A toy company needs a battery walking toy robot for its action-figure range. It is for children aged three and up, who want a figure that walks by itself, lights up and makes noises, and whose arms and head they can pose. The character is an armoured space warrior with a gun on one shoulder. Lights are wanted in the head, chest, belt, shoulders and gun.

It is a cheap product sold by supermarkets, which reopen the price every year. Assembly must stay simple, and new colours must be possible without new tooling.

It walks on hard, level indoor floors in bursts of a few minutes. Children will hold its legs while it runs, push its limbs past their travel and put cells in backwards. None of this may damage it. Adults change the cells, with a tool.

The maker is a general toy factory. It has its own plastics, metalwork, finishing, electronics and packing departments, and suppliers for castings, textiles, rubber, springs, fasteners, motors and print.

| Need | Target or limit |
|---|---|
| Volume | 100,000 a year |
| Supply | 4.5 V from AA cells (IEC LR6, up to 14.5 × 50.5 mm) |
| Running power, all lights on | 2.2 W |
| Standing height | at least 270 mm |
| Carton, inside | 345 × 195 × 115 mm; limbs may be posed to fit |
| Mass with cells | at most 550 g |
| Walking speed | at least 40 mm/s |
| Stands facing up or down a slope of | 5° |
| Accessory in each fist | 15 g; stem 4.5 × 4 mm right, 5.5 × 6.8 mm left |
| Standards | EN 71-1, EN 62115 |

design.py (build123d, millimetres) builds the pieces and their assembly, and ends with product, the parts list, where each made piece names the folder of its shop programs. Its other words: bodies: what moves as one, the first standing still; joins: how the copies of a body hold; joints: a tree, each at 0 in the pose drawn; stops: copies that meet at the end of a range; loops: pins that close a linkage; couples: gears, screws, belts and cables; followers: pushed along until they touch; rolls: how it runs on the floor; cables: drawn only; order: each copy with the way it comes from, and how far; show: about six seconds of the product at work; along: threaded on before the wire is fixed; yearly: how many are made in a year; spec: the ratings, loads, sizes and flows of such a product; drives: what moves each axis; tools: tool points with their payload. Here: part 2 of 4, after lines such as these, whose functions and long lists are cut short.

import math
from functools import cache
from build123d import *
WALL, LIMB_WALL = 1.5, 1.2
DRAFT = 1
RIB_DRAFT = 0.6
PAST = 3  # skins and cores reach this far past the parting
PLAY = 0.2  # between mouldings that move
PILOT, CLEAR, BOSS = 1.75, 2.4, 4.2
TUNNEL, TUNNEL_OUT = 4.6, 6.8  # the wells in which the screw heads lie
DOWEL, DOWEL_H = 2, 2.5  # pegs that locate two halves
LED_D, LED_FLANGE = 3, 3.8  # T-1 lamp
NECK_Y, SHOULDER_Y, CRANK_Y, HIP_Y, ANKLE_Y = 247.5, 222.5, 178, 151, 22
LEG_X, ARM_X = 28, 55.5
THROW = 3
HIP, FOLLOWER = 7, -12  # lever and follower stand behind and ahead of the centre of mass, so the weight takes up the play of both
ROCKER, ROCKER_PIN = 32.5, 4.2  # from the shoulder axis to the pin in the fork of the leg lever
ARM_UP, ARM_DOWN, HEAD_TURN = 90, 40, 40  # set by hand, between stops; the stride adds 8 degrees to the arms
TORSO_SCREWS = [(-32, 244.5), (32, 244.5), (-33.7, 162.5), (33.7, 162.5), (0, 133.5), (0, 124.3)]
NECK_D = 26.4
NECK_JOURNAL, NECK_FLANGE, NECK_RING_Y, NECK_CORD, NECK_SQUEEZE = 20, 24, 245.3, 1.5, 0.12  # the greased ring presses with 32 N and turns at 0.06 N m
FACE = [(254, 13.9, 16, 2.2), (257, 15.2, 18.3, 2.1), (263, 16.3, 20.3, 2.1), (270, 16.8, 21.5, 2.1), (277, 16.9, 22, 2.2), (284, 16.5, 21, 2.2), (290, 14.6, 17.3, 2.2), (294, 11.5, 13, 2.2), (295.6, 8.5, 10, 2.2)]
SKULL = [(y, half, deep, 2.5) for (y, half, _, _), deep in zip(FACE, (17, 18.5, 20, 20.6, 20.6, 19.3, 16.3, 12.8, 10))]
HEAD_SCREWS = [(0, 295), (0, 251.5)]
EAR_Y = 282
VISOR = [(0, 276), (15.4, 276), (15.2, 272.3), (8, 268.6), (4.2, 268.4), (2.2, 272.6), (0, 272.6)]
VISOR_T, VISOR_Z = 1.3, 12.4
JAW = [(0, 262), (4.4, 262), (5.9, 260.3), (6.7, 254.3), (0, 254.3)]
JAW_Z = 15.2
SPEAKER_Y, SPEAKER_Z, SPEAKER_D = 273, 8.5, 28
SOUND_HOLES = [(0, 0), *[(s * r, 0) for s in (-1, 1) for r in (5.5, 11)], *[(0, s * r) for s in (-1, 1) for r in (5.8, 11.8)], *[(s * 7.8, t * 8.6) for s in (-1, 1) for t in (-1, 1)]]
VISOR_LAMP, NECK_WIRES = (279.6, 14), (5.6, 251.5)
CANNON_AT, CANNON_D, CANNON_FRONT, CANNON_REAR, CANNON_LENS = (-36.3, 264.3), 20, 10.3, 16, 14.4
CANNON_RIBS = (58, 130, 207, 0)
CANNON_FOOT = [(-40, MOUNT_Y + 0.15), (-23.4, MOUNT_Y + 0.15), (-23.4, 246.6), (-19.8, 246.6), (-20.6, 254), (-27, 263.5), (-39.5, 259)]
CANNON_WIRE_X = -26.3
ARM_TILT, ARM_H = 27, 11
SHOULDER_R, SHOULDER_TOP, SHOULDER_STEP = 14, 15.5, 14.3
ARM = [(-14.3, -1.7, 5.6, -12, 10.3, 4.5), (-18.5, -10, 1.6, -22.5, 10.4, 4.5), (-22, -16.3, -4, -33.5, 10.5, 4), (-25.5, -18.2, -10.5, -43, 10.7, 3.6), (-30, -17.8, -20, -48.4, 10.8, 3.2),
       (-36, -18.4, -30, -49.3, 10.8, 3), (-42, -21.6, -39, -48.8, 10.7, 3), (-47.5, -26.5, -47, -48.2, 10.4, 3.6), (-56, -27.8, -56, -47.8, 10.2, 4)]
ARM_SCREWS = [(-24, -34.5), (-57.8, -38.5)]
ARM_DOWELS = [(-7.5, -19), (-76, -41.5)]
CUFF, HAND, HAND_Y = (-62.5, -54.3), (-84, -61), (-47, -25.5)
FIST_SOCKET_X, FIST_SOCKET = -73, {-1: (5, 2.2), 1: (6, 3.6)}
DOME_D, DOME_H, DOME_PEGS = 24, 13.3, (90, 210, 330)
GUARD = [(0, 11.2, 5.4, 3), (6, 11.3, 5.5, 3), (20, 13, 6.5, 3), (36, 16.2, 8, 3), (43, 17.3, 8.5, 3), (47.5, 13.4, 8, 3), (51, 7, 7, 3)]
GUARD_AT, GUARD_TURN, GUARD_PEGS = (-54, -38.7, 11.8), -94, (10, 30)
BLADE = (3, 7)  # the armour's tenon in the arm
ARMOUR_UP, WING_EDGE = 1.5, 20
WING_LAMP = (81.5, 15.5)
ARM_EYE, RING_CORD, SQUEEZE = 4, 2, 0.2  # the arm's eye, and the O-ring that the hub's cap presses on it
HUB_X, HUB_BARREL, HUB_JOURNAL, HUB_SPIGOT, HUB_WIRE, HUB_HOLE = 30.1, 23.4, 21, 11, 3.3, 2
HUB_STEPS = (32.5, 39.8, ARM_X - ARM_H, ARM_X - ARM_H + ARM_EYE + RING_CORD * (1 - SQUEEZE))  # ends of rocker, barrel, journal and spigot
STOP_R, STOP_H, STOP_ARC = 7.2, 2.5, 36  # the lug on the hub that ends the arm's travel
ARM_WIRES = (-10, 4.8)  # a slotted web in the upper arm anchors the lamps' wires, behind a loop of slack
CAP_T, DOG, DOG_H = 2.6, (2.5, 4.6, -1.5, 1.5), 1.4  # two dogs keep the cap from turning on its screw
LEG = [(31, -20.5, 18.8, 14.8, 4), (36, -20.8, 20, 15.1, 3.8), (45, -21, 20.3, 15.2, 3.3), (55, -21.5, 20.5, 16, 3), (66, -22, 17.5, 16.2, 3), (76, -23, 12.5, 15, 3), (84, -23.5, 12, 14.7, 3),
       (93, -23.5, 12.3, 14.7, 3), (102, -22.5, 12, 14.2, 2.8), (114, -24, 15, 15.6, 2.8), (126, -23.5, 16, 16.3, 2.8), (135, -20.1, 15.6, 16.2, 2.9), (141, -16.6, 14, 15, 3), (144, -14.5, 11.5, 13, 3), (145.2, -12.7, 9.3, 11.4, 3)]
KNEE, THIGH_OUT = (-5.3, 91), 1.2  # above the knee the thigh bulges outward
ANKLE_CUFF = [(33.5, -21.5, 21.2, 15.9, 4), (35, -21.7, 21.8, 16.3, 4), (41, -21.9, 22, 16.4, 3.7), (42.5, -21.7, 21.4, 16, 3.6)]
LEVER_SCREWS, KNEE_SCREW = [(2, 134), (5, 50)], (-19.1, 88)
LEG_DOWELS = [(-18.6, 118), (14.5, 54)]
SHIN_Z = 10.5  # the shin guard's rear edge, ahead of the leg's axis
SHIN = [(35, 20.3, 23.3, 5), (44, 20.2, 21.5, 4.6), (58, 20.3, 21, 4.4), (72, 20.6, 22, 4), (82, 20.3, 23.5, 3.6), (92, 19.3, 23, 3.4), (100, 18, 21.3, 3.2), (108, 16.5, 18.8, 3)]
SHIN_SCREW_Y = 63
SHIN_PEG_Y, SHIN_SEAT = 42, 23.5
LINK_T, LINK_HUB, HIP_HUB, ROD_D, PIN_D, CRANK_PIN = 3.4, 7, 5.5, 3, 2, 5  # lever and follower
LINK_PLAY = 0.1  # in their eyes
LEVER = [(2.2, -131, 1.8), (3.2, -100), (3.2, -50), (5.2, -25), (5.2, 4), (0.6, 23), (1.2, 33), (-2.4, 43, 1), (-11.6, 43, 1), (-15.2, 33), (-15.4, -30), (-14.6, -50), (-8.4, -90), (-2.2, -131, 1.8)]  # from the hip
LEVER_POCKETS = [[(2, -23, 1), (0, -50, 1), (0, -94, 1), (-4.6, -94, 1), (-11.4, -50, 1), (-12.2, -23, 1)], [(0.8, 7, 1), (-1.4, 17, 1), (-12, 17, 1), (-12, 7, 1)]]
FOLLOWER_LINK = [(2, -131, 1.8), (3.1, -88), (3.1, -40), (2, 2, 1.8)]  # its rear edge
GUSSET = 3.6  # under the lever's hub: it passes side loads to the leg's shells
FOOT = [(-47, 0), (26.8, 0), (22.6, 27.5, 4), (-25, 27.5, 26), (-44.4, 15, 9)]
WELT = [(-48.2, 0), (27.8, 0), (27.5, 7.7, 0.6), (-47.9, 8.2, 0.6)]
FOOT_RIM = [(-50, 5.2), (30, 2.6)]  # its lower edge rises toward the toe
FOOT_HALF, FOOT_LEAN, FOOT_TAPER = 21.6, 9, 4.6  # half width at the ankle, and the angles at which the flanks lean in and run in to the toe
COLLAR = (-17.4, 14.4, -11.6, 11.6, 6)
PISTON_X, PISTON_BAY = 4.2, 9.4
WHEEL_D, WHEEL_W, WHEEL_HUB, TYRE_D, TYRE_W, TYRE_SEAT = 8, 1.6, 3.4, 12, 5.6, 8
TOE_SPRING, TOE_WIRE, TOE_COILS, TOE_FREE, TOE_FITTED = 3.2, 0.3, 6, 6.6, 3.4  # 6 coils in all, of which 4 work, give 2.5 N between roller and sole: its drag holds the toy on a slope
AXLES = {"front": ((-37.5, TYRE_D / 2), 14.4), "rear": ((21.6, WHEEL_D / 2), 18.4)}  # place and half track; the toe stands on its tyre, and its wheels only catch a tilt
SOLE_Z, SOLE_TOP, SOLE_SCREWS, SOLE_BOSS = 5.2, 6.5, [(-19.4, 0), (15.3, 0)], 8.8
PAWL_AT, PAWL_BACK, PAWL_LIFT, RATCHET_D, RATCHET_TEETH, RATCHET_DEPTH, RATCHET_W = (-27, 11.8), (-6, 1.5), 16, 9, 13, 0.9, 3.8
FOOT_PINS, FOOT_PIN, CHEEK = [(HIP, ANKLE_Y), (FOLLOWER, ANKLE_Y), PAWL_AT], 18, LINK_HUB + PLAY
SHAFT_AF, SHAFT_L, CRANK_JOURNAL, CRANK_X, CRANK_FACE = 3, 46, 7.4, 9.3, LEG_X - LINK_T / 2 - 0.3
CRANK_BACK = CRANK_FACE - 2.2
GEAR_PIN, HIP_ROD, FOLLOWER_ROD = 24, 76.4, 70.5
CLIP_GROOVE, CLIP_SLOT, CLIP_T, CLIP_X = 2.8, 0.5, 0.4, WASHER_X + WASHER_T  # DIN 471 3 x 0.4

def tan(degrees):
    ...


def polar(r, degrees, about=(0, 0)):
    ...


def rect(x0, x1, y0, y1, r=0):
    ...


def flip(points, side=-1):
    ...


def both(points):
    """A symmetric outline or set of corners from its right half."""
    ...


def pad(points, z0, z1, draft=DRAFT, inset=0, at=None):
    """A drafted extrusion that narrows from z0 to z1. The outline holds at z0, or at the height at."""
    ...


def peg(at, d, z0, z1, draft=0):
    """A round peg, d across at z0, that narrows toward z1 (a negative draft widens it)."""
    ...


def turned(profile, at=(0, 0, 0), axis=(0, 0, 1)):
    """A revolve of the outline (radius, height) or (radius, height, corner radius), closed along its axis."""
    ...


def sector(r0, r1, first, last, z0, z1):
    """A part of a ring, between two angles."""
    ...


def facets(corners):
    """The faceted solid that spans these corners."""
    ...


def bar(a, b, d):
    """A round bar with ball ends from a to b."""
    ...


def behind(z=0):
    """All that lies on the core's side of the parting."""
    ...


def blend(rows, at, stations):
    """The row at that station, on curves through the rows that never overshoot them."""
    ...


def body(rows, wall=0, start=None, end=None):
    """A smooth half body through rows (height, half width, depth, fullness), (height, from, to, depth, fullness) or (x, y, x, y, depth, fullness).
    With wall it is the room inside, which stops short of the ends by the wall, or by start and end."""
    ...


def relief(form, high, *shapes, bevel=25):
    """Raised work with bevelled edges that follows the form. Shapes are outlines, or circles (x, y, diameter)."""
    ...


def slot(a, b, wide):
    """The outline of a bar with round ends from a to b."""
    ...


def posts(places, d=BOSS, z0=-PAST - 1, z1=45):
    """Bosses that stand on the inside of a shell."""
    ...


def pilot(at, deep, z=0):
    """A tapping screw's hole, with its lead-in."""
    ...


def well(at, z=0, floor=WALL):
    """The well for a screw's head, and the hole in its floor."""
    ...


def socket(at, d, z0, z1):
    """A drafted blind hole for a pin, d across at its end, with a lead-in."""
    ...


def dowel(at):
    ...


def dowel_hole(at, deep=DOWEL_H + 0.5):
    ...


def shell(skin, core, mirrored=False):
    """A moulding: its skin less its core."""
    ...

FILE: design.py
# ======== Head
def helmet_fittings(front):
    """Neck, crest, ears and cheek plates, which both halves share."""
    crest = [(5.7, 287, 22.3), (5.9, 283.6, 24), (3, 280.2, 23.4), (4, 299.5, 12)] if front else [(5, 284, 19.8), (4.1, 299.5, 11.6), (4.6, 292, 17)]
    return [turned([(NECK_FLANGE / 2 - 4, 242.3), (NECK_FLANGE / 2, 242.5), (NECK_FLANGE / 2, 244), (NECK_JOURNAL / 2, 244.1), (NECK_JOURNAL / 2, NECK_Y + 0.05), (NECK_D / 2, NECK_Y + 0.2), (NECK_D / 2, 256)], axis=(0, 1, 0)),
            facets(both([(4.5, 300.1, -PAST), (6.8, 279, -PAST), *crest])),
            facets(both([(9.6, 296.3, -PAST), (11, 284, -PAST), (9, 295.8, 8), (9.2, 286, 15.4)])),
            *[turned([(8.8, 12.5), (8.3, 17.2), (6.3, 17.6), (5.9, 18.4), (3.9, 18.7), (3.3, 19.5), (0.8, 19.8)], (0, EAR_Y, 0), (s, 0, 0)) for s in (-1, 1)],
            *[facets(flip([(13, 273.2, -PAST), (19.9, 272.6, -PAST), (19.9, 267, -PAST), (17.6, 255.2, -PAST), (12, 254.6, -PAST), (19.3, 272.2, 4.5), (19.3, 267, 4.5), (17, 255.7, 4.2),
                           (14.6, 272.6, 8.6), (12.4, 255.3, 8)], s)) for s in (-1, 1)]]


def helmet_rooms(front):
    """The room in neck, crest, ears and cheek plates."""
    return [turned([(1, 240.5), (NECK_JOURNAL / 2 - WALL, 241), (NECK_JOURNAL / 2 - WALL, NECK_Y + 1.6), (NECK_D / 2 - WALL, NECK_Y + 1.9), (NECK_D / 2 - WALL, 258), (1, 259)], axis=(0, 1, 0)),
            facets(both([(3.1, 298.4, -1), (4.6, 281, -1), (2.6, 297.9, 10.8), (3.6, 285, 21.3 if front else 17.2), (3.6, 281.6, 20 if front else 17)])),
            *[turned([(6.6, 11), (6, 15.9), (0.8, 17.3)], (0, EAR_Y, 0), (s, 0, 0)) for s in (-1, 1)],
            *[facets(flip([(11, 271.2, -1), (17.9, 270.9, -1), (15.9, 257, -1), (10, 256.7, -1), (17.4, 270.5, 3.6), (15.4, 257.4, 3.4), (11, 270.6, 7), (10, 257.4, 7)], s)) for s in (-1, 1)]]


@cache
def head_front_skin():
    face = body(FACE)
    with BuildPart() as skin:
        add(face)
        add(relief(face, 0.8, both([(0, 276.3), (13.8, 276.3), (13.3, 283), (9, 281.6), (0, 281.6)]),  # brow
                   *[flip([(7.3, 254.8), (9, 254.8), (10, 263.5), (12.3, 268.3), (11.8, 269.2), (8.4, 267.4), (6.9, 262)], s) for s in (-1, 1)],  # cheek bones
                   both([(0, 264), (5, 263.8), (6.4, 261.4), (4.6, 262.6), (0, 262.6)])))  # upper lip
        add(helmet_fittings(True))
        add(pad(both(VISOR), 30, VISOR_Z - 0.04, RIB_DRAFT, -0.08, VISOR_Z) - body(FACE, VISOR_T), mode=Mode.SUBTRACT)  # the visor's seat
        add(facets(both([(1.5, 272.3, 19), (3.4, 266.2, 18.5), (0.8, 272, 22.4), (1, 267.6, 24.3), (2.6, 266.6, 22)])))  # nose
        add([pad(flip([(4.2, 274.7), (10.2, 274.7), (10, 271.4), (7.6, 270), (5.2, 269.9), (4.2, 272)], s), 30, 5, DRAFT, at=18) for s in (-1, 1)], mode=Mode.SUBTRACT)  # light windows
        add(pad(both([*JAW[:3], (6.9, 253), (0, 253)]), 30, JAW_Z, DRAFT, -0.3, JAW_Z), mode=Mode.SUBTRACT)
        add(facets(both([(2.3, 298.6, 12.3), (3.8, 288.2, 20.8), (2.5, 299.6, 14), (4.2, 288.1, 24)])), mode=Mode.SUBTRACT)  # the crest's sunk field
    return skin.part


@cache
def head_front_core():
    x, y = NECK_WIRES
    with BuildPart() as core:
        add([body(FACE, WALL), *helmet_rooms(True)])
        add(pad(rect(-16, 16, 267, 277.4), 30, 8, DRAFT, at=15) - body(FACE, VISOR_T + 1.3), mode=Mode.SUBTRACT)  # the wall follows the visor's seat
        add(pad(rect(-8.3, 8.3, 253, 263.6), 30, JAW_Z - 1.5, DRAFT, at=JAW_Z), mode=Mode.SUBTRACT)
        add(pad(rect(-4.6, 4.6, VISOR_LAMP[0] - 1.3, VISOR_LAMP[0]), 30, VISOR_LAMP[1] - 2.4, RIB_DRAFT, at=VISOR_LAMP[1]), mode=Mode.SUBTRACT)  # the lamp's shelf
        add([turned([(LED_D / 2 + 0.03, 277.6), (LED_D / 2 + 0.03, 280.2)], (0, 0, VISOR_LAMP[1]), (0, 1, 0)), pad(rect(-LED_D / 2 - 0.03, LED_D / 2 + 0.03, 277.6, 280.2), 10, VISOR_LAMP[1], 0)])
        add(posts(HEAD_SCREWS) + [pad(rect(-13, 13, y - 0.6, y + 0.6), 14, -1, RIB_DRAFT, at=0)], mode=Mode.SUBTRACT)
        add([pad(flip(rect(x - 0.4, x + 0.4, y - 1, y + 1), s), -1, 2.4, 2, at=0) for s in (-1, 1)])  # slots in the neck's web, under the ties that relieve the wires
        add([behind(), *[pilot(at, 10) for at in HEAD_SCREWS]])
    return core.part


def make_head_front():
    return shell(head_front_skin(), head_front_core())


@cache
def head_rear_skin():
    skull = body(SKULL)
    with BuildPart() as skin:
        add(skull)
        add(relief(skull, 1, both([(0, 254.6), (11.4, 254.6), (13.4, 262), (13.4, 284), (0, 284)])))  # neck guard
        add(helmet_fittings(False))
        add(pad(rect(-2, 2, 242.5, 244), 8, 14.9, RIB_DRAFT, at=14.9))  # the lug that meets the neck's stops
        add([peg((x, SPEAKER_Y + y), 1.3, 10, 30) for x, y in SOUND_HOLES] + [well(at) for at in HEAD_SCREWS], mode=Mode.SUBTRACT)
    return skin.part


@cache
def head_rear_core():
    with BuildPart() as core:
        add([body(SKULL, WALL), *helmet_rooms(False)])
        add([Pos(0, SPEAKER_Y) * Rot(0, 0, a) * pad(rect(12.2, 22, -0.6, 0.6), 30, SPEAKER_Z, RIB_DRAFT, at=SPEAKER_Z) for a in (35, 145, 220, 320)], mode=Mode.SUBTRACT)  # the speaker's seat
        add(posts(HEAD_SCREWS, TUNNEL_OUT), mode=Mode.SUBTRACT)
        add(behind())
    return core.part


def make_head_rear():
    return shell(head_rear_skin(), head_rear_core(), True)


@cache
def visor_skin():
    face = body(FACE)
    with BuildPart() as skin:
        add(pad(both(VISOR), VISOR_Z - 1, 30, 0) & Pos(0, 0, 0.1) * face)
        add([pad(rect(-16, 16, y, y + 0.45), 5, 30, 0) - Pos(0, 0, -0.15) * face for y in (274.9, 273.7, 271.9, 270.4)], mode=Mode.SUBTRACT)  # flutes
    return skin.part


@cache
def visor_core():
    with BuildPart() as core:
        add([Pos(0, 0, 0.04) * body(FACE, VISOR_T), behind(VISOR_Z)])
    return core.part


def make_visor():
    return shell(visor_skin(), visor_core())


def make_jaw():
    with BuildPart() as jaw:
        add(pad(both(JAW), 0, 8, DRAFT))
        add(turned([(12, 252), (14.4, 255, 2), (14, 257.6, 2), (15.8, 260, 1), (14.4, 262.4)], (0, 0, -10.2), (0, 1, 0)), mode=Mode.INTERSECT)  # chin and lower lip
        add(pad(rect(-4.2, 4.2, 256, 260.6, 1), -1, 2, 5), mode=Mode.SUBTRACT)
    return jaw.part


# ======== Cannon
@cache
def cannon_skin(front):
    r, long, at = CANNON_D / 2, CANNON_FRONT if front else CANNON_REAR, (*CANNON_AT, 0)
    with BuildPart() as skin:
        add(turned([(r + 0.05, -PAST), (r - 0.2, long, 0.8), (0, long)] if front else [(r + 0.05, -PAST), (r - 0.3, long, 1), (6, long + 2.4), (5.6, long + 3.2), (0, long + 3.4)], at))
        add([turned([(1.75, -PAST), (1.5, long - 1, 0.9), (0, long - 0.4)], (*polar(r + 0.5, a, CANNON_AT), 0)) for a in CANNON_RIBS])
        add([pad(CANNON_FOOT, -PAST, 7.5, DRAFT, at=0), pad(rect(-35.7, -28.3, 240.6, 252, 1), -PAST, WALL, 0)])  # foot and tongue
        add([pad(slot((-27.4, 256.6), (-23, 251.6), 3), 6, 8.4, 15), peg((-34, 253), 3.2, 6, 8.6, 15)])  # strut and pivot
        add(peg(TORSO_SCREWS[0], CLEAR, -1, 3), mode=Mode.SUBTRACT)
        if front:
            add(peg(CANNON_AT, CANNON_LENS + 0.1, 5, 15), mode=Mode.SUBTRACT)
        else:
            add([Pos(*at) * Rot(0, 0, 45 + 90 * k) * pad(rect(6.6, 8, -1.7, 1.7), long - 3, 25, 0) for k in range(4)], mode=Mode.SUBTRACT)  # vents
    return skin.part


@cache
def cannon_core(front):
    r, long = CANNON_D / 2 - WALL, (CANNON_FRONT if front else CANNON_REAR) - WALL
    with BuildPart() as core:
        add(turned([(r + 0.1, -1), (r - 0.1, long), (0, long)] if front else [(r + 0.1, -1), (r - 0.2, long + 0.6), (4.6, long + 3), (0, long + 3.3)], (*CANNON_AT, 0)))
        add(pad([(-38.4, 251.9), (-22, 251.9), (-22.2, 253.6), (-28, 262), (-38, 259)], -1, 7.5 - WALL, DRAFT))
        add([behind(), turned([(1.2, 245), (1.2, 253)], (CANNON_WIRE_X, 0, 0), (0, 1, 0))])
    return core.part


def make_cannon_front():
    return shell(cannon_skin(True), cannon_core(True))


def make_cannon_rear():
    return shell(cannon_skin(False), cannon_core(False), True)


def make_cannon_lens():
    r = CANNON_LENS / 2
    with BuildPart() as lens:
        add(turned([(r + 0.9, 0), (r + 0.9, 1.1), (r, 1.1), (r - 0.15, 6.6, 1), (5.4, 7), (0, 7)]))
        add(pad([polar(4.9, 60 * k + 30) for k in range(6)], 7.6, 6.7, 30), mode=Mode.SUBTRACT)
        add([turned([(1.2, 6.5), (0.3, 7.3)], (*at, 0)) for at in [(0, 0), *[polar(2.7, 60 * k) for k in range(6)]]])  # facets
        add(peg((0, 0), 2 * r - 2.4, -1, 5.5, DRAFT), mode=Mode.SUBTRACT)
        add(peg((0, 0), 5.4, 6, 0.8, DRAFT))  # the lamp's socket
        add(peg((0, 0), LED_D + 0.06, 0, 5.2, RIB_DRAFT / 2), mode=Mode.SUBTRACT)
    return lens.part


# ======== Arms
UPPER_ARM = Rot(0, 0, -ARM_TILT)
ON_GUARD = Pos(*GUARD_AT) * Rot(0, 0, GUARD_TURN)


def block(x, y, high, edge, z0=-PAST):
    """A drafted block with bevelled edges, from x[0] to x[1] and y[0] to y[1]."""
    lean = (high - edge - z0) * tan(1.5)
    rings = ((0, edge / 2, z0), (lean, edge / 2, high - edge), (lean + edge, edge / 4, high))
    return facets([(x[i] + s * (step + cut * u), y[j] + t * (step + cut * (1 - u)), z) for step, cut, z in rings for i, s in ((0, 1), (1, -1)) for j, t in ((0, 1), (1, -1)) for u in (0, 1)])


def shoulder_block(wall):
    r = SHOULDER_R - wall
    shape = [(-r, wall - SHOULDER_STEP, 3 - wall), (r, wall - SHOULDER_STEP, 3 - wall), (r, SHOULDER_TOP - wall, 9 - wall), (-r, SHOULDER_TOP - wall, 9 - wall)]
    with BuildPart() as shoulder:
        add(pad(shape, -PAST, ARM_H - wall, 1.2, at=0))
        fillet(shoulder.edges().group_by(Axis.Z)[-1], 2.6 - wall)
    return UPPER_ARM * shoulder.part


def knuckles(back):
    """The fist is cut away along the first joints of its fingers."""
    return Plane.XZ * pad([(HAND[0] - 2, -9), (HAND[0] - 2, 6.2 - back), (HAND[0] + 8 + back, 14), (CUFF[1], 14), (CUFF[1], -9)], 20, 55, 0)


@cache
def arm_skin(side, outer):
    y0, y1 = HAND_Y
    finger = (y1 - y0) / 4
    with BuildPart() as skin:
        add([body(ARM), shoulder_block(0)])
        add(body([(x, y0 - 2.2 + d, x, y1 - 0.3 - d, ARM_H + 0.5 - d, 5) for x, d in ((CUFF[0], 0.5), (CUFF[0] + 2, 0), (CUFF[1] - 2, 0), (CUFF[1], 0.6))]))
        add(block((HAND[0] + 1.2, HAND[1] + 1), (y0 - 0.7, y1 + 0.5), ARM_H + 0.2, 2) & knuckles(1.8))
        add([block((HAND[0] + 0.5 * (k in (0, 3)), HAND[0] + 12), (y0 + k * finger - 0.2, y0 + (k + 1) * finger + 0.2), 7.2 if outer else ARM_H + 0.7, 0.9) & knuckles(0.6) for k in range(4)])  # fingers
        if outer:
            add([turned([(DOME_D / 2 + 0.6, ARM_H - 1), (DOME_D / 2 + 0.2, ARM_H + 0.3)]), *[ON_GUARD * peg((0, y), 6.4, -3, -0.5, 15) for y in GUARD_PEGS]])
            if side < 0:
                add([turned([(2.4, ARM_H - 0.3), (1.3, ARM_H + 1.9, 1), (0, ARM_H + 2.5)], (x, y0 + 4.6 + 6.2 * k, 0)) for x in (-67, -73) for k in range(3)])  # knuckle studs
            else:
                add(pad(rect(-73.5, -64, y0 + 2.6, y1 - 3, 1), ARM_H + 1, ARM_H - 0.4, 25), mode=Mode.SUBTRACT)  # the back of the hand
            add([peg((0, 0), LED_D + 0.06, 5, 15), *[peg(polar(DOME_D / 2 - 2.4, a - ARM_TILT), DOWEL, 5, 15) for a in DOME_PEGS], *[ON_GUARD * peg((0, y), 3.1, -6, 1) for y in GUARD_PEGS]], mode=Mode.SUBTRACT)
        else:
            add([bar((-64.5, -34, 10), (-70, -29.6, 10.6), 5.4), bar((-70, -29.6, 10.6), (-76, -31.4, 10.8), 4.4)])  # thumb
            add([peg((0, 0), HUB_SPIGOT + PLAY - 0.1, 5, 15, -RIB_DRAFT), *[well(at) for at in ARM_SCREWS]], mode=Mode.SUBTRACT)
            first, last = 90 - ARM_DOWN - STOP_ARC / 2, 90 + ARM_UP + STOP_ARC / 2  # the track of the hub's stop, and a pocket that keeps the eye's wall even
            add([sector(STOP_R - PLAY, HUB_JOURNAL / 2 + PLAY, *ends, ARM_H - STOP_H - PLAY, 15) for ends in ((first, last), (last + 22, first + 338))], mode=Mode.SUBTRACT)
    return skin.part


@cache
def arm_core(side, outer):
    long, half = FIST_SOCKET[side]
    with BuildPart() as core:
        add([body(ARM, LIMB_WALL, 0.5, -2.5), shoulder_block(WALL), block((HAND[0] + 2.8, CUFF[1] - 1.5), (HAND_Y[0] + 1, HAND_Y[1] - 1.8), ARM_H - 1.7, 2.2, -1) & knuckles(4.6)])
        add(posts(ARM_SCREWS, BOSS if outer else TUNNEL_OUT) + posts(ARM_DOWELS), mode=Mode.SUBTRACT)
        if not outer:
            add(peg((0, 0), 2 * SHOULDER_R - 2, ARM_H - ARM_EYE, 15, -5), mode=Mode.SUBTRACT)  # the eye on the hub
        add([behind(), pad(rect(FIST_SOCKET_X - long / 2, FIST_SOCKET_X + long / 2, HAND_Y[1] - 4, HAND_Y[1] + 2), -1, half, 2),
             UPPER_ARM * pad(rect(-BLADE[1] / 2 - 0.05, BLADE[1] / 2 + 0.05, 12, 17), -1, BLADE[0] / 2 + 0.05, 0),
             UPPER_ARM * turned([(1.2, 11), (1.2, 17)], (8, 0, 0), (0, 1, 0))])  # for the wing lamp's leads
        if outer:
            y, z = ARM_WIRES
            add(UPPER_ARM * pad(rect(-3.5, 3.5, y - 0.55, y + 0.55), z - 1.8, 12, -RIB_DRAFT), mode=Mode.SUBTRACT)
            add(UPPER_ARM * pad(rect(-0.9, 0.9, y - 1, y + 1), z - 2, z + 0.7, 2))
            add([pilot(at, 8.5) for at in ARM_SCREWS] + [dowel_hole(at, 7) for at in ARM_DOWELS])
        else:
            add([dowel(at) for at in ARM_DOWELS], mode=Mode.SUBTRACT)
    return core.part


def make_right_arm_outer():
    return shell(arm_skin(-1, True), arm_core(-1, True), True)


def make_right_arm_inner():
    return shell(arm_skin(-1, False), arm_core(-1, False))


def make_left_arm_outer():
    return shell(arm_skin(1, True), arm_core(1, True))


def make_left_arm_inner():
    return shell(arm_skin(1, False), arm_core(1, False), True)


def pairs(corners):
    return [(x, s * y, z) for x, y, z in corners for s in (-1, 1)]


@cache
def armour_skin():
    """x runs outward from the middle of the body, z up along the upper arm."""
    lean = 6
    plate = Pos(0, -18, 0) * Rot(90 - lean, 0, 0)
    border = [(43, 15.6), (46.6, 16.4), (48.6, -13.2), (63, -8.4), (65.9, 4.7), (73.1, 12.2), (72.8, 24.4), (74.8, 24.5), (75.3, 10), (66, -13), (43, -18)]
    field = [(46, -14.5), (64.5, -10), (67.6, 4), (72, 9), (70, 12.6), (61.5, 9.6), (58.6, 1.6), (47, -1.6)]
    with BuildPart() as skin:
        add(facets(pairs([(44, 18 + 17 * tan(lean), -17), (76.6, 18 + 17 * tan(lean), -17), (44.8, 18 - 16.4 * tan(lean), 16.4), (66, 18 - 25 * tan(lean), 25), (75.5, 18 - 25.2 * tan(lean), 25.2),
                          (44.9, 7, 19.6), (66, 7, 27.4), (75.4, 7, 27.6)])))
        front = [plate * pad(border, -0.5, 1.3, 20, at=0.8), plate * pad(field, -0.5, 0.8, 35, at=0.4), plate * peg((51.3, -8.2), 2.6, 0.5, 1.2, 45)]
        add(front + [piece.mirror(Plane.XZ) for piece in front])
        add(facets(pairs([(73, 15, 18), (87.2, 15.4, 18), (86.9, 14.9, 21.8), (82.5, 13.4, 25), (73, 13.4, 26.2)])))  # the wing
        add([pad(rect(68, 74.6, y - 2.7, y + 2.7), 24, 28.8 - abs(y) / 8, 12) for y in (-7, 0, 7)])
        add([facets([(x, y + s * w, z) for s in (-1, 1) for x, w, z in ((77, 1.2, 24.5), (83, 1.2, 23.6), (77.3, 0.6, 26.3), (82.2, 0.6, 25.7))]) for y in (-8, -4, 0, 4, 8)])
        add([turned([(4.7, 19.5), (4.4, 23.6), (3.7, 23.8), (2.6, 29.5, 20), (0.7, 34.4, 0.7), (0, 34.6)], (51.5, 0, 0)),
             turned([(3.9, 23.5), (3.6, 27.2), (3, 27.4), (2.2, 31, 12), (0.7, 34, 0.7), (0, 34.2)], (61.7, 0, 0))])  # spikes
        add([peg((WING_LAMP[0], 0), 6.2, 22, WING_LAMP[1] - 1, DRAFT), pad(rect(ARM_X - 3, ARM_X + 3, -7, 7), 5, 20, 0)])
    return skin.part


@cache
def armour_core():
    seat = SHOULDER_TOP - ARMOUR_UP
    edge = [(36, 16.7), (44.95, 16.7), (46.8, -13.6), (49, -15.3), (64.3, -9.8), (67.3, 4), (75.1, 11.5), (75.5, WING_EDGE), (120, WING_EDGE), (120, -60), (0, -60), (0, 15)]
    with BuildPart() as core:
        add(facets(pairs([(40, 18.4, -18), (80, 18.4, -18), (42, 14.8, 14.2), (65.8, 13.9, 23.5), (74, 13.9, 23.6), (76.4, 14.4, 19.5), (42, 6.6, 16.8), (66, 6.6, 25.7), (73.8, 6.6, 25.9)])))
        add(facets(pairs([(70, 13.6, 17), (85.6, 13.8, 17), (85.3, 13.2, 21), (82, 12.2, 23.3), (70, 12.2, 24.6)])))
        add([turned([(2.7, 18), (0.9, 29.5)], (51.5, 0, 0)), turned([(2, 22), (0.9, 29.5)], (61.7, 0, 0))])
        add([facets([(ARM_X + x + t * w, s * y, z) for t in (-1, 1) for w, y, z in ((0.45, 14.7, -16), (0.45, 21, -16), (0.75, 14.1, 22), (0.75, 21, 22))])
             for x in (-7.3, 5) for s in (-1, 1)], mode=Mode.SUBTRACT)  # ribs that straddle the arm
        add(Plane.YZ * pad(both([(9, seat - 0.14), (15, seat - 6.1), (15, 22)]), 40, 60, 0) & pad(rect(ARM_X - 7.85, ARM_X - 6.75, -20, 20), 24, 5, RIB_DRAFT, at=8), mode=Mode.SUBTRACT)  # and their yoke
        add([facets([(ARM_X + x, y + s * w, z) for x in (1, 8) for s in (-1, 1) for w, z in ((0.55, seat - x * tan(1.2)), (0.72, 29))]) for y in (-4.2, 4.2)], mode=Mode.SUBTRACT)  # props under the roof
        add(Plane.XZ * pad(edge, -80, 80, 0))
        add([pad(rect(ARM_X - BLADE[0] / 2, ARM_X + BLADE[0] / 2, -5.4, 5.4), 30, seat, RIB_DRAFT, at=seat), pad(rect(ARM_X - BLADE[0] / 2, ARM_X + BLADE[0] / 2, -BLADE[1] / 2, BLADE[1] / 2), seat, seat - 3.5, RIB_DRAFT),
             peg((WING_LAMP[0], 0), 5.9, WING_LAMP[1], 26, -RIB_DRAFT)], mode=Mode.SUBTRACT)  # tenon and lamp socket
        add([turned([(LED_FLANGE / 2 + 0.03, 10), (LED_FLANGE / 2 + 0.03, WING_LAMP[1] + 1), (1.6, WING_LAMP[1] + 1), (1.55, 22.6)], (WING_LAMP[0], 0, 0)),
             pad(rect(77.5, WING_LAMP[0], -1.1, 1.1), 10, 22.4, RIB_DRAFT, at=22.4)])
    return core.part


def make_shoulder_armour():
    return shell(armour_skin(), armour_core())


def make_dome():
    r = DOME_D / 2
    form = [(r, 0), (r - 0.15, 2.2), (r - 0.6, 2.4), (r - 1.6, 7.5, 14), (5.9, DOME_H, 1), (0, DOME_H)]
    with BuildPart() as dome:
        add(turned(form))
        add([turned([(r - 0.3, 0.3), (r - 0.4, 2.6), (r - 1.25, 7.7, 14), (6.1, DOME_H - 0.1), (0, DOME_H - 0.1)]) & Rot(0, 0, a) * pad(rect(0, 20, -0.5, 0.5), 0, 20, 0) for a in range(0, 360, 45)])  # ribs
        add(peg((0, 0), 7, DOME_H + 1, DOME_H - 0.3, 30), mode=Mode.SUBTRACT)
        add(turned([(r - 1.6, -1), (r - 1.9, 2.2), (r - 3, 7, 12), (5.2, DOME_H - 1.5), (0, DOME_H - 1.5)]), mode=Mode.SUBTRACT)
        add([peg(polar(r - 2.4, a), 2.8, 0, 8, -RIB_DRAFT) & turned([(r - 0.4, 0), (r - 2.2, 7.2, 12), (5.5, DOME_H - 1)]) for a in DOME_PEGS] + [dowel(polar(r - 2.4, a)) for a in DOME_PEGS])  # pegs
    return dome.part


@cache
def guard_skin():
    plate = body(GUARD)
    with BuildPart() as skin:
        add([plate, body([(-0.4, 11.8, 6.1, 3), (3.2, 11.8, 6.1, 3)])])
        add(relief(plate, 0.6, rect(-7, 7, 11.5, 17.5)))
        add([pad(slot((x, 10.8), (x, 18.7), 3.6), 5, 7.7 - abs(x) / 15, 18) for x in (-4.4, 0, 4.4)])
        add([facets(both([(3, 20.5, 5), (3, 30, 5), (2.6, 21, 7.4), (2.6, 29, 10.6)])),
             facets(both([(5, 24, 5.5), (7, 42, 5), (4.2, 25, 7.6), (4.6, 38.5, 13.2), (6, 42, 12)])),
             facets(both([(4.6, 37.4, -PAST), (7.6, 52.8, -PAST), (3.6, 38.6, 14.6), (6, 52, 12.2)]))])  # keel and elbow fin
        add([turned([(1.7, z - 1), (1.4, z + 1.4, 1), (0, z + 2)], (0, y, 0)) for y, z in ((42.4, 14), (48.2, 13))])
        add([peg((0, y), 5, -4, 0) for y in GUARD_PEGS])
    return skin.part


@cache
def guard_core():
    with BuildPart() as core:
        add([body(GUARD, WALL, -1.5), facets(both([(2.6, 27, -1), (5.8, 51, -1), (2.4, 27.5, 6.6), (2.6, 39.4, 12.4), (4.5, 50.4, 10.7)]))])
        add(behind())
        add([turned([(1.2, -3.5), (1.5, -3.1), (1.5, -0.5), (1.8, -0.5), (1.95, 14)], (0, y, 0)) for y in GUARD_PEGS], mode=Mode.SUBTRACT)
    return core.part


def make_forearm_guard():
    return shell(guard_skin(), guard_core())

# ======== Legs
def leg_rows(outer):
    return [(y, front, rear, deep + (THIGH_OUT if outer else -THIGH_OUT) * max(min((y - 93) / 20, 1, (144 - y) / 8), 0), n) for y, front, rear, deep, n in LEG]


@cache
def leg_skin(outer):
    leg = body(leg_rows(outer))
    with BuildPart() as skin:
        add([leg, body(ANKLE_CUFF), body([(y, -21, 22.6, 17, 4.2) for y in (35.5, 39)]) & pad(rect(2, 30, 30, 45), -PAST - 1, 20, DRAFT)])  # the ankle's cuff, and the band round its heel
        add(relief(leg, 0.6, [(-15.5, 92), (4.8, 92), (3.6, 103.6, 2), (-14, 103.6, 2)]))  # the knee's plate
        add(relief(leg, 0.4, [(3, 82), (10, 78), (10.4, 97), (3, 102.8)]))  # and the frame behind it
        if outer:
            add(relief(leg, 0.6, [(-8, 111.5, 3), (4.5, 111.5, 3), (7.5, 124, 20), (6, 136.5, 4), (-7, 136.5, 4), (-11, 124, 20)]))  # the thigh's plate, with a tab at each corner
            add(relief(leg, 0.3, [(-11.4, 133), (-7, 131), (-4.6, 135), (-7.4, 138.6)], [(3, 135), (5, 131.6), (8.4, 133.4), (6, 138)], [(-11, 113.6), (-9.6, 107.6), (-6.4, 109), (-6, 115)], [(2.6, 114), (4, 108.6), (7, 109), (7.4, 114.6)]))
            add(turned([(11.2, 11), (10.2, 15.9, 0.8), (8.4, 16.1), (7.7, 17.2, 0.5), (5, 17.3), (4.4, 18.1), (3.4, 18.1), (3, 17.5)], (*KNEE, 0)))  # the knee's disc, its marks and its bar
            add([*[Pos(*KNEE) * Rot(0, 0, 90 * k) * pad(rect(5.4, 7.3, -0.9, 0.9), 17, 17.7, 20) for k in range(4)], Pos(*KNEE) * pad(rect(-0.7, 0.7, -3.5, 3.5), 17.3, 18, 15)])
        else:
            add(turned([(11.2, 11), (10.2, 15.9, 0.8), (8.6, 16.1), (8.2, 16.9), (7.3, 16.9), (7, 16.2)], (*KNEE, 0)))  # the knee's grille
            add([Pos(*KNEE) * pad(rect(-half, half, y - 0.8, y + 0.8), 16, 17.1, 20) for y, half in ((-5, 4), (-2.5, 6), (0, 6.6), (2.5, 6), (5, 4))])
        add(pad([(9, 79.5), *[p for k in range(5) for p in ((12.9, 80 + 3 * k), (14, 80.7 + 3 * k), (14, 82.3 + 3 * k))], (12.9, 95), (9, 95.5)], -PAST, 8.4, 1.2, at=0))  # bellows behind the knee
        add(pad(rect(-SHIN_SEAT, -19, SHIN_SCREW_Y - 2.6, SHIN_SCREW_Y + 2.6), -PAST, 2.6, RIB_DRAFT, at=0) if outer else [])  # the seat of the shin guard
        if not outer:
            add([well(at, LINK_T / 2) for at in LEVER_SCREWS] + [well(KNEE_SCREW)], mode=Mode.SUBTRACT)
    return skin.part


def shin_pilot():
    """The hole for the shin guard's screw, formed by a side core."""
    return turned([(PILOT / 2 + 0.3, -1), (PILOT / 2 + 0.3, 0), (PILOT / 2, 0.4), (PILOT / 2 - 0.03, 6)], (-SHIN_SEAT, SHIN_SCREW_Y, 0), (1, 0, 0))


@cache
def leg_core(outer):
    seat = rect(-SHIN_SEAT - 1, -16.2, SHIN_SCREW_Y - 2.1, SHIN_SCREW_Y + 2.1)
    with BuildPart() as core:
        add([body(leg_rows(outer), LIMB_WALL, -1.5, 3), body(ANKLE_CUFF, LIMB_WALL, 1.5, 1.5), peg(KNEE, 17.5, 8, 15.6 if outer else 14.9, 12)])
        add(posts(LEVER_SCREWS, BOSS if outer else TUNNEL_OUT, LINK_T / 2) + posts([KNEE_SCREW], BOSS if outer else TUNNEL_OUT) + posts(LEG_DOWELS), mode=Mode.SUBTRACT)
        add([behind(), pad(rect(FOLLOWER - 2.8, HIP + 5.6, 137.6, 148), -1, LINK_T / 2 + 0.3, 2), pad(rect(HIP - GUSSET / 2 - 0.25, HIP + GUSSET / 2 + 0.25, 138, 148), -1, HIP_HUB, RIB_DRAFT),
             turned([(1.55, -25), (1.55, -17)], (0, SHIN_PEG_Y, 0), (1, 0, 0))])
        if outer:
            add([pilot(at, 11.5, LINK_T / 2) for at in LEVER_SCREWS] + [pilot(KNEE_SCREW, 6.5)] + [dowel_hole(at, 8) for at in LEG_DOWELS])
            add(pad(seat, 14, -2.2, RIB_DRAFT, at=0), mode=Mode.SUBTRACT)
        else:
            add([dowel(at) for at in LEG_DOWELS], mode=Mode.SUBTRACT)
            add(pad(seat, -1, 2.3, 0, -0.1))
    return core.part


def leg_half(outer, mirrored):
    with BuildPart() as half:
        add(shell(leg_skin(outer), leg_core(outer), mirrored))
        if outer:
            add(shin_pilot(), mode=Mode.SUBTRACT)
    return half.part


def make_right_leg_outer():
    return leg_half(True, True)


def make_right_leg_inner():
    return leg_half(False, False)


def make_left_leg_outer():
    return leg_half(True, False)


def make_left_leg_inner():
    return leg_half(False, True)


def serration(side, y):
    """One of the ribs on a shin guard's flank."""
    _, half, deep, n = blend(SHIN, y, [r[0] for r in SHIN])
    crest = [(half * (1 - max(f, 0) ** n) ** (1 / n) - f * deep * tan(1.5) + out, f * deep) for f, out in ((-0.12, 0.75), (0.36, 0.7), (0.58, 0.55), (0.76, -0.5))]
    return facets([(side * (x - sunk), y + t * w, z) for x, z in crest for sunk, w in ((0, 0.35), (1.3, 1.25)) for t in (-1, 1)])


@cache
def shin_skin():
    """The left guard: its outer side is +x."""
    plate = body(SHIN)
    crown = [(26, 94), (17.4, 95.6), (14.5, 97.6), (11.4, 98), (10.4, 101.6, 1.5), (7.6, 102.2), (6.2, 104.8, 1.5), (3.4, 104.6), (1.8, 106.8, 1.5)]
    with BuildPart() as skin:
        add(plate)
        add(relief(plate, 0.8, both([(0, 70.4), (15, 76), (15, 77.4), (0, 71.9)])))  # chevron
        add([serration(s, 37 + 2.8 * k) for s in (-1, 1) for k in range(21)])
        add(facets([(*polar(r, 30 + 60 * k, (0, 85.6)), z) for k in range(6) for r, z in ((15.6, 17), (12.6, 26.6))]))  # the knee cap
        add([bar((x, 98, 21.2 - abs(x) / 6), (x * 1.1, y, 18.8 - abs(x) / 6), 3.6) for x, y in ((-8, 100), (-4.2, 102.8), (0, 105), (4.2, 102.8), (8, 100))])
        add([pad(rect(-6.8, 6.8, 44.9, 68.7), 17, 24, 2, at=24), *[pad(flip(rect(6, 9.4, 47.6, 66), s), 17, 22.2, 8, at=22) for s in (-1, 1)]])  # frame and hinges
        add([bar((s * 7.6, y, 21.9), (s * 11.2, y, 20.1), 2.8) for s in (-1, 1) for y in (49.4, 56.8, 64.2)])
        add(facets([(19, 41, -PAST), (19, 69.5, -PAST), (26.6, 44, -PAST), (26.6, 66.4, -PAST), (25.8, 44.6, 4), (25.8, 65.8, 4), (17, 42.4, 14.6), (17, 68, 14.6), (21.6, 44, 13), (21.6, 66.4, 13)]))  # side pod
        add([facets([(x, y + t * w, z) for t in (-1, 1) for x, w, z in ((25.6, 1.4, 3.4), (21, 1.4, 12.6), (25.7, 0.6, 7), (23.7, 0.6, 11.4))]) for y in (50.5, 54.5, 58.5)])  # and its ribs
        add([facets([(*polar(r, 30 + 60 * k, (0, 85.6)), z) for k in range(6) for r, z in ((9.4, 25.6), (11.6, 27))]), pad(rect(-5.6, 5.6, 46.1, 67.5), 26, 22.4, 2, at=22.4)], mode=Mode.SUBTRACT)
        add(well((0, SHIN_SCREW_Y), SHIN_SEAT - SHIN_Z, 4), mode=Mode.SUBTRACT)
        add(pad([*crown, *flip(crown[::-1]), (-26, 115), (26, 115)], 35, -PAST - 1, DRAFT, at=18), mode=Mode.SUBTRACT)
    return skin.part


@cache
def shin_core():
    with BuildPart() as core:
        add([body(SHIN, LIMB_WALL, -1.5, -1), facets([(*polar(r, 30 + 60 * k, (0, 85.6)), z) for k in range(6) for r, z in ((13.6, 16), (11.2, 24))]),
             facets([(17, 43.4, -1), (17, 67, -1), (24.8, 45.6, -1), (24.8, 64.8, -1), (24.2, 46, 3.4), (24.2, 64.4, 3.4), (16, 44.6, 12.4), (16, 65.8, 12.4), (20.4, 45.6, 11.6), (20.4, 64.8, 11.6)])])
        add(posts([(0, SHIN_SCREW_Y)], TUNNEL_OUT, SHIN_SEAT - SHIN_Z, 30) + [turned([(1.2, 8.6), (1.47, 9), (1.7, 25)], (0, SHIN_PEG_Y, 0))], mode=Mode.SUBTRACT)
        add([behind(), Plane.YZ * pad([(69.5, -1), (69.5, 0), (96, 14.5), (112, 16), (114, -1)], -40, 40, 0)])  # the flanks are cut away beside the knee
    return core.part


def make_left_shin_guard():
    return shell(shin_skin(), shin_core())


def make_right_shin_guard():
    with BuildPart() as guard:
        add(make_left_shin_guard())
        mirror(about=Plane.YZ, mode=Mode.REPLACE)
    return guard.part


# ======== Feet: x backward, y across, z up from the floor
def across(points, half=40):
    """A side view, extruded to both sides."""
    return Plane.XZ * pad(points, -half, half, 0)


def flanks(inset, half=FOOT_HALF, lean=FOOT_LEAN, taper=FOOT_TAPER):
    """All that lies between two sides, which lean in upward and run in toward the toe."""
    return facets(pairs([(x, half - inset + x * tan(taper) - (z - SOLE_Z) * tan(lean), z) for x in (-55, 35) for z in (-2, 42)]))


def shoe(wall):
    with BuildPart() as form:
        add(Plane.XZ * pad(FOOT, -40, 40, 0, wall))
        add(flanks(wall), mode=Mode.INTERSECT)
        fillet([edge for edge in form.edges() if edge.center().Z > wall + 1 and abs(edge.center().Y) > 10], 2 - wall)
    return form.part


def sole_plan():
    """The rebate in the welt at its top, where the sole lies."""
    toe, heel = WELT[3][0] + LIMB_WALL, WELT[2][0] - LIMB_WALL
    return [(x, s * (FOOT_HALF - 0.5 + x * tan(FOOT_TAPER)), 0.8) for x, s in ((toe, -1), (heel, -1), (heel, 1), (toe, 1))]


@cache
def piston_bay():
    """The hollow on the instep, with its two pistons."""
    with BuildPart() as bay:
        add(facets(pairs([(-37, PISTON_BAY - 0.2, 23), (-21, PISTON_BAY - 0.2, 28.1), (-37.5, PISTON_BAY + 0.1, 40), (-20.6, PISTON_BAY + 0.1, 40)])))
        add([bar((x0, s * PISTON_X, z0), (x1, s * PISTON_X, z1), d) for s in (-1, 1) for x0, z0, x1, z1, d in ((-38, 22.1, -29, 25, 4.6), (-30.4, 24, -19.5, 27.5, 7))], mode=Mode.SUBTRACT)
    return bay.part


@cache
def foot_skin():
    cap = across([(-47.7, 6), (-46.4, 15, 5), (-40.6, 24.9), (-36, 24.9), (-30, 12)])
    seam = [(-41, -0.25), (-41, 0.25), (-43, 0.25), (-43, 2.85), (-45.4, 2.85), (-45.4, 0.25), (-49, 0.25), (-49, -0.25), (-45.1, -0.25), (-45.1, 2.35), (-43.3, 2.35), (-43.3, -0.25)]
    with BuildPart() as instep:
        add(cap & flanks(0, 8.8, 1.2, 0))  # toe cap
        add(pad(seam, 9, 30, 0) - Pos(0.3, 0, 0) * cap, mode=Mode.SUBTRACT)  # its seam steps to the same side on both feet
        add([Plane.XZ * peg((-38.7, 24.4), 4.2, s * 0.25, s * 8.1) for s in (-1, 1)])  # hinge bar
        add(across([(-41, 15), (-38.2, 24.2), (-24.4, 31.8), (-23.1, 31.8), (-21.6, 24)]) & flanks(0, PISTON_BAY + 1.8, DRAFT, 0))  # cheeks
        add(piston_bay(), mode=Mode.SUBTRACT)
    with BuildPart() as skin:
        add([shoe(0), across(WELT) & flanks(-1.1), instep.part])
        add([across(panel) & flanks(-0.5) for panel in ([(8.6, 6.5), (22.6, 6.5), (20, 24, 2), (9, 24)], [(-40.5, 7), (7.4, 6.5), (7, 23.4), (-22, 22.6, 30), (-36, 13, 20)])])  # side plates
        add(pad(rect(*COLLAR), 27, 33))  # the ankle
        add(pad(rect(*COLLAR), 27.2, 34, -DRAFT, LIMB_WALL + 0.1), mode=Mode.SUBTRACT)
    return skin.part


def keeper(x, z, y):
    """A blade from the roof that shuts a pin or an axle in its notch in the sole."""
    return pad(rect(x - PIN_D / 2, x + PIN_D / 2, y - 1.2, y + 1.2), z + PIN_D / 2 + 0.15, 30, -RIB_DRAFT)


@cache
def foot_core():
    (front, _), (rear, track) = AXLES.values()
    back = (Rot(0, 0, -PAWL_LIFT) * Pos(*PAWL_BACK)).position + Vector(*PAWL_AT)
    with BuildPart() as core:
        add([shoe(LIMB_WALL), across([(-45.8, 3), (-44.8, 13.8), (-39.4, 20.8), (-23, 26), (-20, 3)]) & flanks(0, 7.3, 1.2, 0), pad(sole_plan(), 0, SOLE_TOP, DRAFT, at=SOLE_TOP)])
        add([Plane.XZ * peg(rear, WHEEL_D + 0.6, s * (track - 1.4), s * (track + 1.4)) for s in (-1, 1)])
        add([keeper(*at, s * y) for s in (-1, 1) for at, y in ((front, CHEEK + 1.5), (rear, track - WHEEL_HUB - 1.8), (PAWL_AT, CHEEK + 1.5))], mode=Mode.SUBTRACT)
        add([pad(rect(rear[0], 30, y - 0.6, y + 0.6), SOLE_TOP + PLAY, 30, -RIB_DRAFT) for s in (-1, 1) for y in [s * (track - WHEEL_HUB - 1.8)]], mode=Mode.SUBTRACT)
        add([pad(rect(FOLLOWER - 2, HIP + 2, s * (CHEEK + 0.3), s * (CHEEK + 1.8)), ANKLE_Y + PIN_D / 2 + 0.05, 30, -RIB_DRAFT) for s in (-1, 1)], mode=Mode.SUBTRACT)  # rails over the ankle pins
        add(pad(rect(back.X - 0.7, back.X + 0.7, -CHEEK - 2, -TYRE_W / 2 - 0.6), back.Y, 30, -RIB_DRAFT), mode=Mode.SUBTRACT)  # keeps the pawl from falling over
        add(posts(SOLE_SCREWS, BOSS, SOLE_BOSS, 30), mode=Mode.SUBTRACT)
        add([pilot(at, 10, SOLE_BOSS) for at in SOLE_SCREWS] + [pad(rect(FOLLOWER - 3.7, HIP + 5.8, -CHEEK - 0.1, CHEEK + 0.1, 1.2), 24, 27.6, 0)])
        add(across([(-200, FOOT_RIM[0][1]), *FOOT_RIM, (200, FOOT_RIM[1][1]), (200, -50), (-200, -50)], 200))
    return core.part


def make_foot():
    return shell(foot_skin(), foot_core())


@cache
def sole_skin():
    """The sole carries the axles and pins in notches."""
    (front, _), _ = AXLES.values()
    first, last = (at[0] for at in SOLE_SCREWS)
    wall = [(PAWL_AT[0] - 3.4, 6), (PAWL_AT[0] - 2.6, PAWL_AT[1] + 1), (FOLLOWER - 5, PAWL_AT[1] + 1), (FOLLOWER - 2.7, ANKLE_Y + 1), (HIP + 2.7, ANKLE_Y + 1), (HIP + 5, 13), (last + 0.8, SOLE_BOSS), (last + 1, 6)]
    with BuildPart() as skin:
        add(pad(sole_plan(), 0, SOLE_TOP, DRAFT, 0.15, SOLE_TOP))
        add([across(wall) & pad(rect(-40, 30, s * CHEEK, s * (CHEEK + 1.3)), 5, 25, 0.5, at=ANKLE_Y + 1) for s in (-1, 1)])
        add([facets([(x + t * w, s * y, h) for t in (-1, 1) for w, y, h in ((0.9, CHEEK + 0.5, 6), (0.9, CHEEK + 2 + z / 5, 6), (0.75, CHEEK + 0.5, z + 1), (0.75, FOOT_PIN / 2 + 1.4, z + 1))]) for s in (-1, 1) for x, z in FOOT_PINS])
        add([pad(rect(x - 0.65, x + 0.65, -CHEEK - 0.5, CHEEK + 0.5), 6, SOLE_BOSS - 0.1) for x in (first, last)] + [peg(at, TUNNEL_OUT, 6, SOLE_BOSS, DRAFT) for at in SOLE_SCREWS])
        add(pad(rect(front[0] - 2.3, front[0] + 2.3, -12, 12), 6, front[1] + 1.7))
        add([across([(x - 1.2, 15), (x - 1.15, z - 1.15, 1.1), (x + 1.15, z - 1.15, 1.1), (x + 1.2, 15)], track) for (x, z), track in AXLES.values()], mode=Mode.SUBTRACT)
        add([across([(x - 1.3, z + 2), (x - 1.05, z + 0.4), (x - 1.05, z - 1, 1), (x + 1.05, z - 1, 1), (x + 1.05, z + 0.4), (x + 1.3, z + 2)], FOOT_PIN / 2 + 0.2) for x, z in FOOT_PINS], mode=Mode.SUBTRACT)
        add([pad(rect(x - WHEEL_D / 2 - 0.4, x + WHEEL_D / 2 + 0.8, s * (track - WHEEL_HUB - PLAY), s * (track + WHEEL_W / 2 + 0.6)), -1, 9, -RIB_DRAFT, at=z) for s in (-1, 1) for (x, z), track in AXLES.values()], mode=Mode.SUBTRACT)
        add(pad(rect(front[0] - TYRE_D / 2 - 0.4, front[0] + TYRE_D / 2 + 0.4, -TYRE_W / 2 - RATCHET_W - 0.4, TYRE_W / 2 + TOE_FITTED + 0.02), -1, 9, -RIB_DRAFT, at=SOLE_Z), mode=Mode.SUBTRACT)  # room for the roller and its spring
    return skin.part


@cache
def sole_core():
    with BuildPart() as core:
        add([behind(SOLE_Z), *[turned([(TUNNEL / 2 + 0.05, 0), (TUNNEL / 2, SOLE_BOSS - WALL), (CLEAR / 2, SOLE_BOSS - WALL), (CLEAR / 2, SOLE_BOSS + 1)], (*at, 0)) for at in SOLE_SCREWS]])
        add([across([(x - 2.4, 8), (x - 2.25, z - 2.25, 2), (x + 2.25, z - 2.25, 2), (x + 2.4, 8)], track - 1) for (x, z), track in AXLES.values()], mode=Mode.SUBTRACT)  # troughs
    return core.part


def make_sole():
    return shell(sole_skin(), sole_core())


def make_wheel():
    with BuildPart() as wheel:
        add(turned([(WHEEL_D / 2 - 0.3, WHEEL_W / 2), (WHEEL_D / 2, WHEEL_W / 2 - 0.3), (WHEEL_D / 2, 0.3 - WHEEL_W / 2), (WHEEL_D / 2 - 0.3, -WHEEL_W / 2), (2.3, -WHEEL_W / 2), (2.2, -WHEEL_HUB)]))
        add(bore(PIN_D - 0.06, -WHEEL_HUB, WHEEL_W / 2), mode=Mode.SUBTRACT)
    return wheel.part


def axle_profile(end):
    half = AXLES[end][1] + WHEEL_W / 2
    return [(PIN_D / 2 - 0.2, -half), (PIN_D / 2, 0.4 - half), (PIN_D / 2, half - 0.4), (PIN_D / 2 - 0.2, half)]


def axle(end):
    """Knurled where wheels and roller are pressed on."""
    with BuildPart() as pin:
        add(turned(axle_profile(end)))
    return pin.part


def make_front_axle():
    return axle("front")


def make_rear_axle():
    return axle("rear")


def make_roller():
    """The toe roller's hub, with the ratchet beside the tyre's seat."""
    with BuildPart() as roller:
        with BuildSketch(Plane.XY.offset(TYRE_W / 2)):
            Polygon(*[polar(r, 80 + 360 * k / RATCHET_TEETH + a) for k in range(RATCHET_TEETH) for r, a in ((RATCHET_D / 2 - RATCHET_DEPTH, 0), (RATCHET_D / 2, 0), (RATCHET_D / 2, 3))], align=None)
        extrude(amount=RATCHET_W)
        add(peg((0, 0), TYRE_SEAT, TYRE_W / 2, -TYRE_W / 2, RIB_DRAFT))
        add(bore(PIN_D - 0.06, -TYRE_W / 2, TYRE_W / 2 + RATCHET_W), mode=Mode.SUBTRACT)
    return roller.part


def make_tyre():
    with BuildPart() as tyre:
        Cylinder(TYRE_D / 2, TYRE_W)
        chamfer(tyre.edges().filter_by(GeomType.CIRCLE), 0.3)
        Hole(TYRE_SEAT / 2 - 0.25)  # stretched by 6% on its seat
    return tyre.part


def make_pawl():
    """It drops into the ratchet by its own weight."""
    centre, side = [a - b for a, b in zip(AXLES["front"][0], PAWL_AT)], TYRE_W / 2 + 0.7
    with BuildPart() as pawl:
        add(pad([polar(3.68, 78, centre), polar(3.95, 73.5, centre), (-7, -1), (0, -1.4), (0, 1.6), PAWL_BACK, polar(5.9, 78, centre)], side, TYRE_W / 2 + RATCHET_W - 0.1, 0))
        add(turned([(2.05, -LINK_HUB), (2.2, side), (2.15, LINK_HUB)]))
        add(bore(PIN_D + 0.2, -LINK_HUB, LINK_HUB), mode=Mode.SUBTRACT)
    return pawl.part


# ======== Linkage
LEG_L = HIP_Y - ANKLE_Y


def bore(d, z0, z1, at=(0, 0), draft=0):
    """A through hole with a lead-in at each end. With draft it is narrowest in the middle."""
    r = d / 2 + (z1 - z0) / 2 * tan(draft)
    waist = [(d / 2, (z0 + z1) / 2)] if draft else []
    return turned([(r + 0.2, z0 - 0.5), (r + 0.2, z0), (r, z0 + 0.2), *waist, (r, z1 - 0.2), (r + 0.2, z1), (r + 0.2, z1 + 0.5)], (*at, 0))


def link(corners):
    """A flat link from the hip to the ankle, with a long hub at each."""
    with BuildPart() as blank:
        add([pad(corners, 0, s * LINK_T / 2) for s in (-1, 1)])
        for y, d, half in ((0, ROD_D, HIP_HUB), (-LEG_L, PIN_D, LINK_HUB)):
            add(turned([(d / 2 + 1.5, -half), (d / 2 + 1.65, 0), (d / 2 + 1.5, half)], (0, y, 0)))
            add(bore(d + LINK_PLAY, -half, half, (0, y), RIB_DRAFT), mode=Mode.SUBTRACT)
    return blank.part


def make_leg_lever():
    """A pull of 70 N at the ankle bends it to 38 MPa at most."""
    crank, rocker, rise = CRANK_Y - HIP_Y, SHOULDER_Y - ROCKER - HIP_Y, 1.1
    slots = [slot((-HIP, crank - THROW - 0.4), (-HIP, crank + THROW + 0.4), CRANK_PIN + 0.25), slot((-HIP, rocker - rise), (-HIP, rocker + 10), ROCKER_PIN + 0.25)]
    with BuildPart() as lever:
        add(link(LEVER))
        add(facets([(s * (GUSSET / 2 - abs(z) * tan(RIB_DRAFT)), y, z) for s in (-1, 1) for y, reach in ((-2.1, HIP_HUB - 0.1), (-8.4, HIP_HUB - 0.1), (-12.3, 1.9)) for z in (-reach, 0, reach)]))
        add([pad(pocket, s * 3, s * 0.55, 3, at=s * LINK_T / 2) for s in (-1, 1) for pocket in LEVER_POCKETS], mode=Mode.SUBTRACT)
        add([pad(way, 0, s * LINK_T, -RIB_DRAFT) for s in (-1, 1) for way in slots], mode=Mode.SUBTRACT)  # a slot for the crank pin, and a fork that the rocker's pin drops into
        with BuildSketch(Plane.XY.offset(-LINK_T)):
            with Locations(*[(x - HIP, y - HIP_Y) for x, y in LEVER_SCREWS]):
                Circle(CLEAR / 2)
        extrude(amount=2 * LINK_T, mode=Mode.SUBTRACT)
    return lever.part


def make_follower():
    with BuildPart() as follower:
        add(link(both(FOLLOWER_LINK)))
    return follower.part


def make_crank():
    r, pin, tip = CRANK_JOURNAL / 2, CRANK_PIN / 2, LEG_X + LINK_T / 2
    small = r - (CRANK_BACK - CRANK_X) * tan(RIB_DRAFT)
    with BuildPart() as crank:
        add(turned([(small - 0.3, CRANK_X), (small, CRANK_X + 0.3), (r, CRANK_BACK), (THROW + pin + 0.8, CRANK_BACK), (THROW + pin + 0.8, CRANK_FACE)]))
        add(turned([(pin, CRANK_FACE - 0.5), (pin - 0.04, tip - 0.3), (pin - 0.35, tip)], (0, THROW, 0)))
        fillet(crank.faces().filter_by_position(Axis.Z, CRANK_FACE - 0.01, CRANK_FACE + 0.01)[0].inner_wires()[0].edges(), 0.5)
        add([hexagon(SHAFT_AF - 0.06, SHAFT_L / 2 - 4, SHAFT_L / 2), hexagon(SHAFT_AF - 0.06, SHAFT_L / 2 - 4, CRANK_X - 1, -RIB_DRAFT), peg((0, 0), 3.9, CRANK_X - 0.01, CRANK_X + 0.6, 40)], mode=Mode.SUBTRACT)
    return crank.part


def hexagon(across, z0, z1, draft=0):
    return pad([polar(across / math.sqrt(3), 60 * k) for k in range(6)], z0, z1, draft)


def make_crankshaft():
    with BuildPart() as shaft:
        with BuildSketch():
            RegularPolygon(SHAFT_AF / 2, 6, major_radius=False)
        extrude(amount=SHAFT_L / 2, both=True)
    return shaft.part


def rod_profile(long):
    return [(ROD_D / 2 - 0.3, -long / 2), (ROD_D / 2, 0.3 - long / 2), (ROD_D / 2, long / 2 - 0.3), (ROD_D / 2 - 0.3, long / 2)]


def rod_grooves():
    return [sorted((s * CLIP_X, s * (CLIP_X + CLIP_SLOT))) for s in (-1, 1)]


def rod(long):
    """A washer and a circlip at each end keep the legs on the gearbox."""
    with BuildPart() as wire:
        add(turned(rod_profile(long)))
        with BuildSketch(Plane.XZ):
            for low, high in rod_grooves():
                Polygon((CLIP_GROOVE / 2, low), (ROD_D, low), (ROD_D, high), (CLIP_GROOVE / 2, high), align=None)
        revolve(axis=Axis.Z, mode=Mode.SUBTRACT)
    return wire.part


def make_hip_rod():
    return rod(HIP_ROD)


def make_follower_rod():
    return rod(FOLLOWER_ROD)


def make_shoulder_hub():
    rocker, barrel, journal, spigot = HUB_STEPS
    big, middle, small, wall, end = HUB_BARREL / 2, HUB_JOURNAL / 2, HUB_SPIGOT / 2, LIMB_WALL, ROCKER_PIN / 2 + 1.2
    with BuildPart() as hub:
        add(pad([(-7.5, 0), (-end, -ROCKER - end, 2.9), (end, -ROCKER - end, 2.9), (7.5, 0)], HUB_X, rocker, 0))
        add(turned([(big + 0.12, HUB_X), (big, barrel), (middle, barrel), (middle - 0.05, journal), (small, journal), (small - 0.06, spigot - 0.3), (small - 0.35, spigot)]))
        add(turned([(ROCKER_PIN / 2 - 0.35, LEG_X - LINK_T / 2), (ROCKER_PIN / 2 - 0.03, LEG_X - LINK_T / 2 + 0.3), (ROCKER_PIN / 2, HUB_X + 0.5)], (0, -ROCKER, 0)))
        add(sector(STOP_R, middle - 0.15, 90 - STOP_ARC / 2, 90 + STOP_ARC / 2, journal - 0.5, journal + STOP_H))  # the arm's stop
        add([pad(flip(rect(*DOG, 0.4), s), spigot - 0.5, spigot + DOG_H, 0) for s in (-1, 1)])
        add(turned([(big - wall + 0.15, HUB_X - 1), (big - wall, barrel - wall), (middle - wall, barrel - wall), (middle - wall - 0.06, journal - WALL), (small - wall + 0.1, journal - WALL), (small - wall, spigot - WALL)]), mode=Mode.SUBTRACT)
        add(peg((0, 0), BOSS + 0.1, spigot - 1, spigot - 9, RIB_DRAFT))
        add([Pos(0, 0, spigot) * Rot(180, 0, 0) * pilot((0, 0), 7.7), socket((0, -HUB_WIRE), HUB_HOLE - 0.1, -spigot, WALL - spigot + 0.1).mirror(Plane.XY)], mode=Mode.SUBTRACT)
    return hub.part
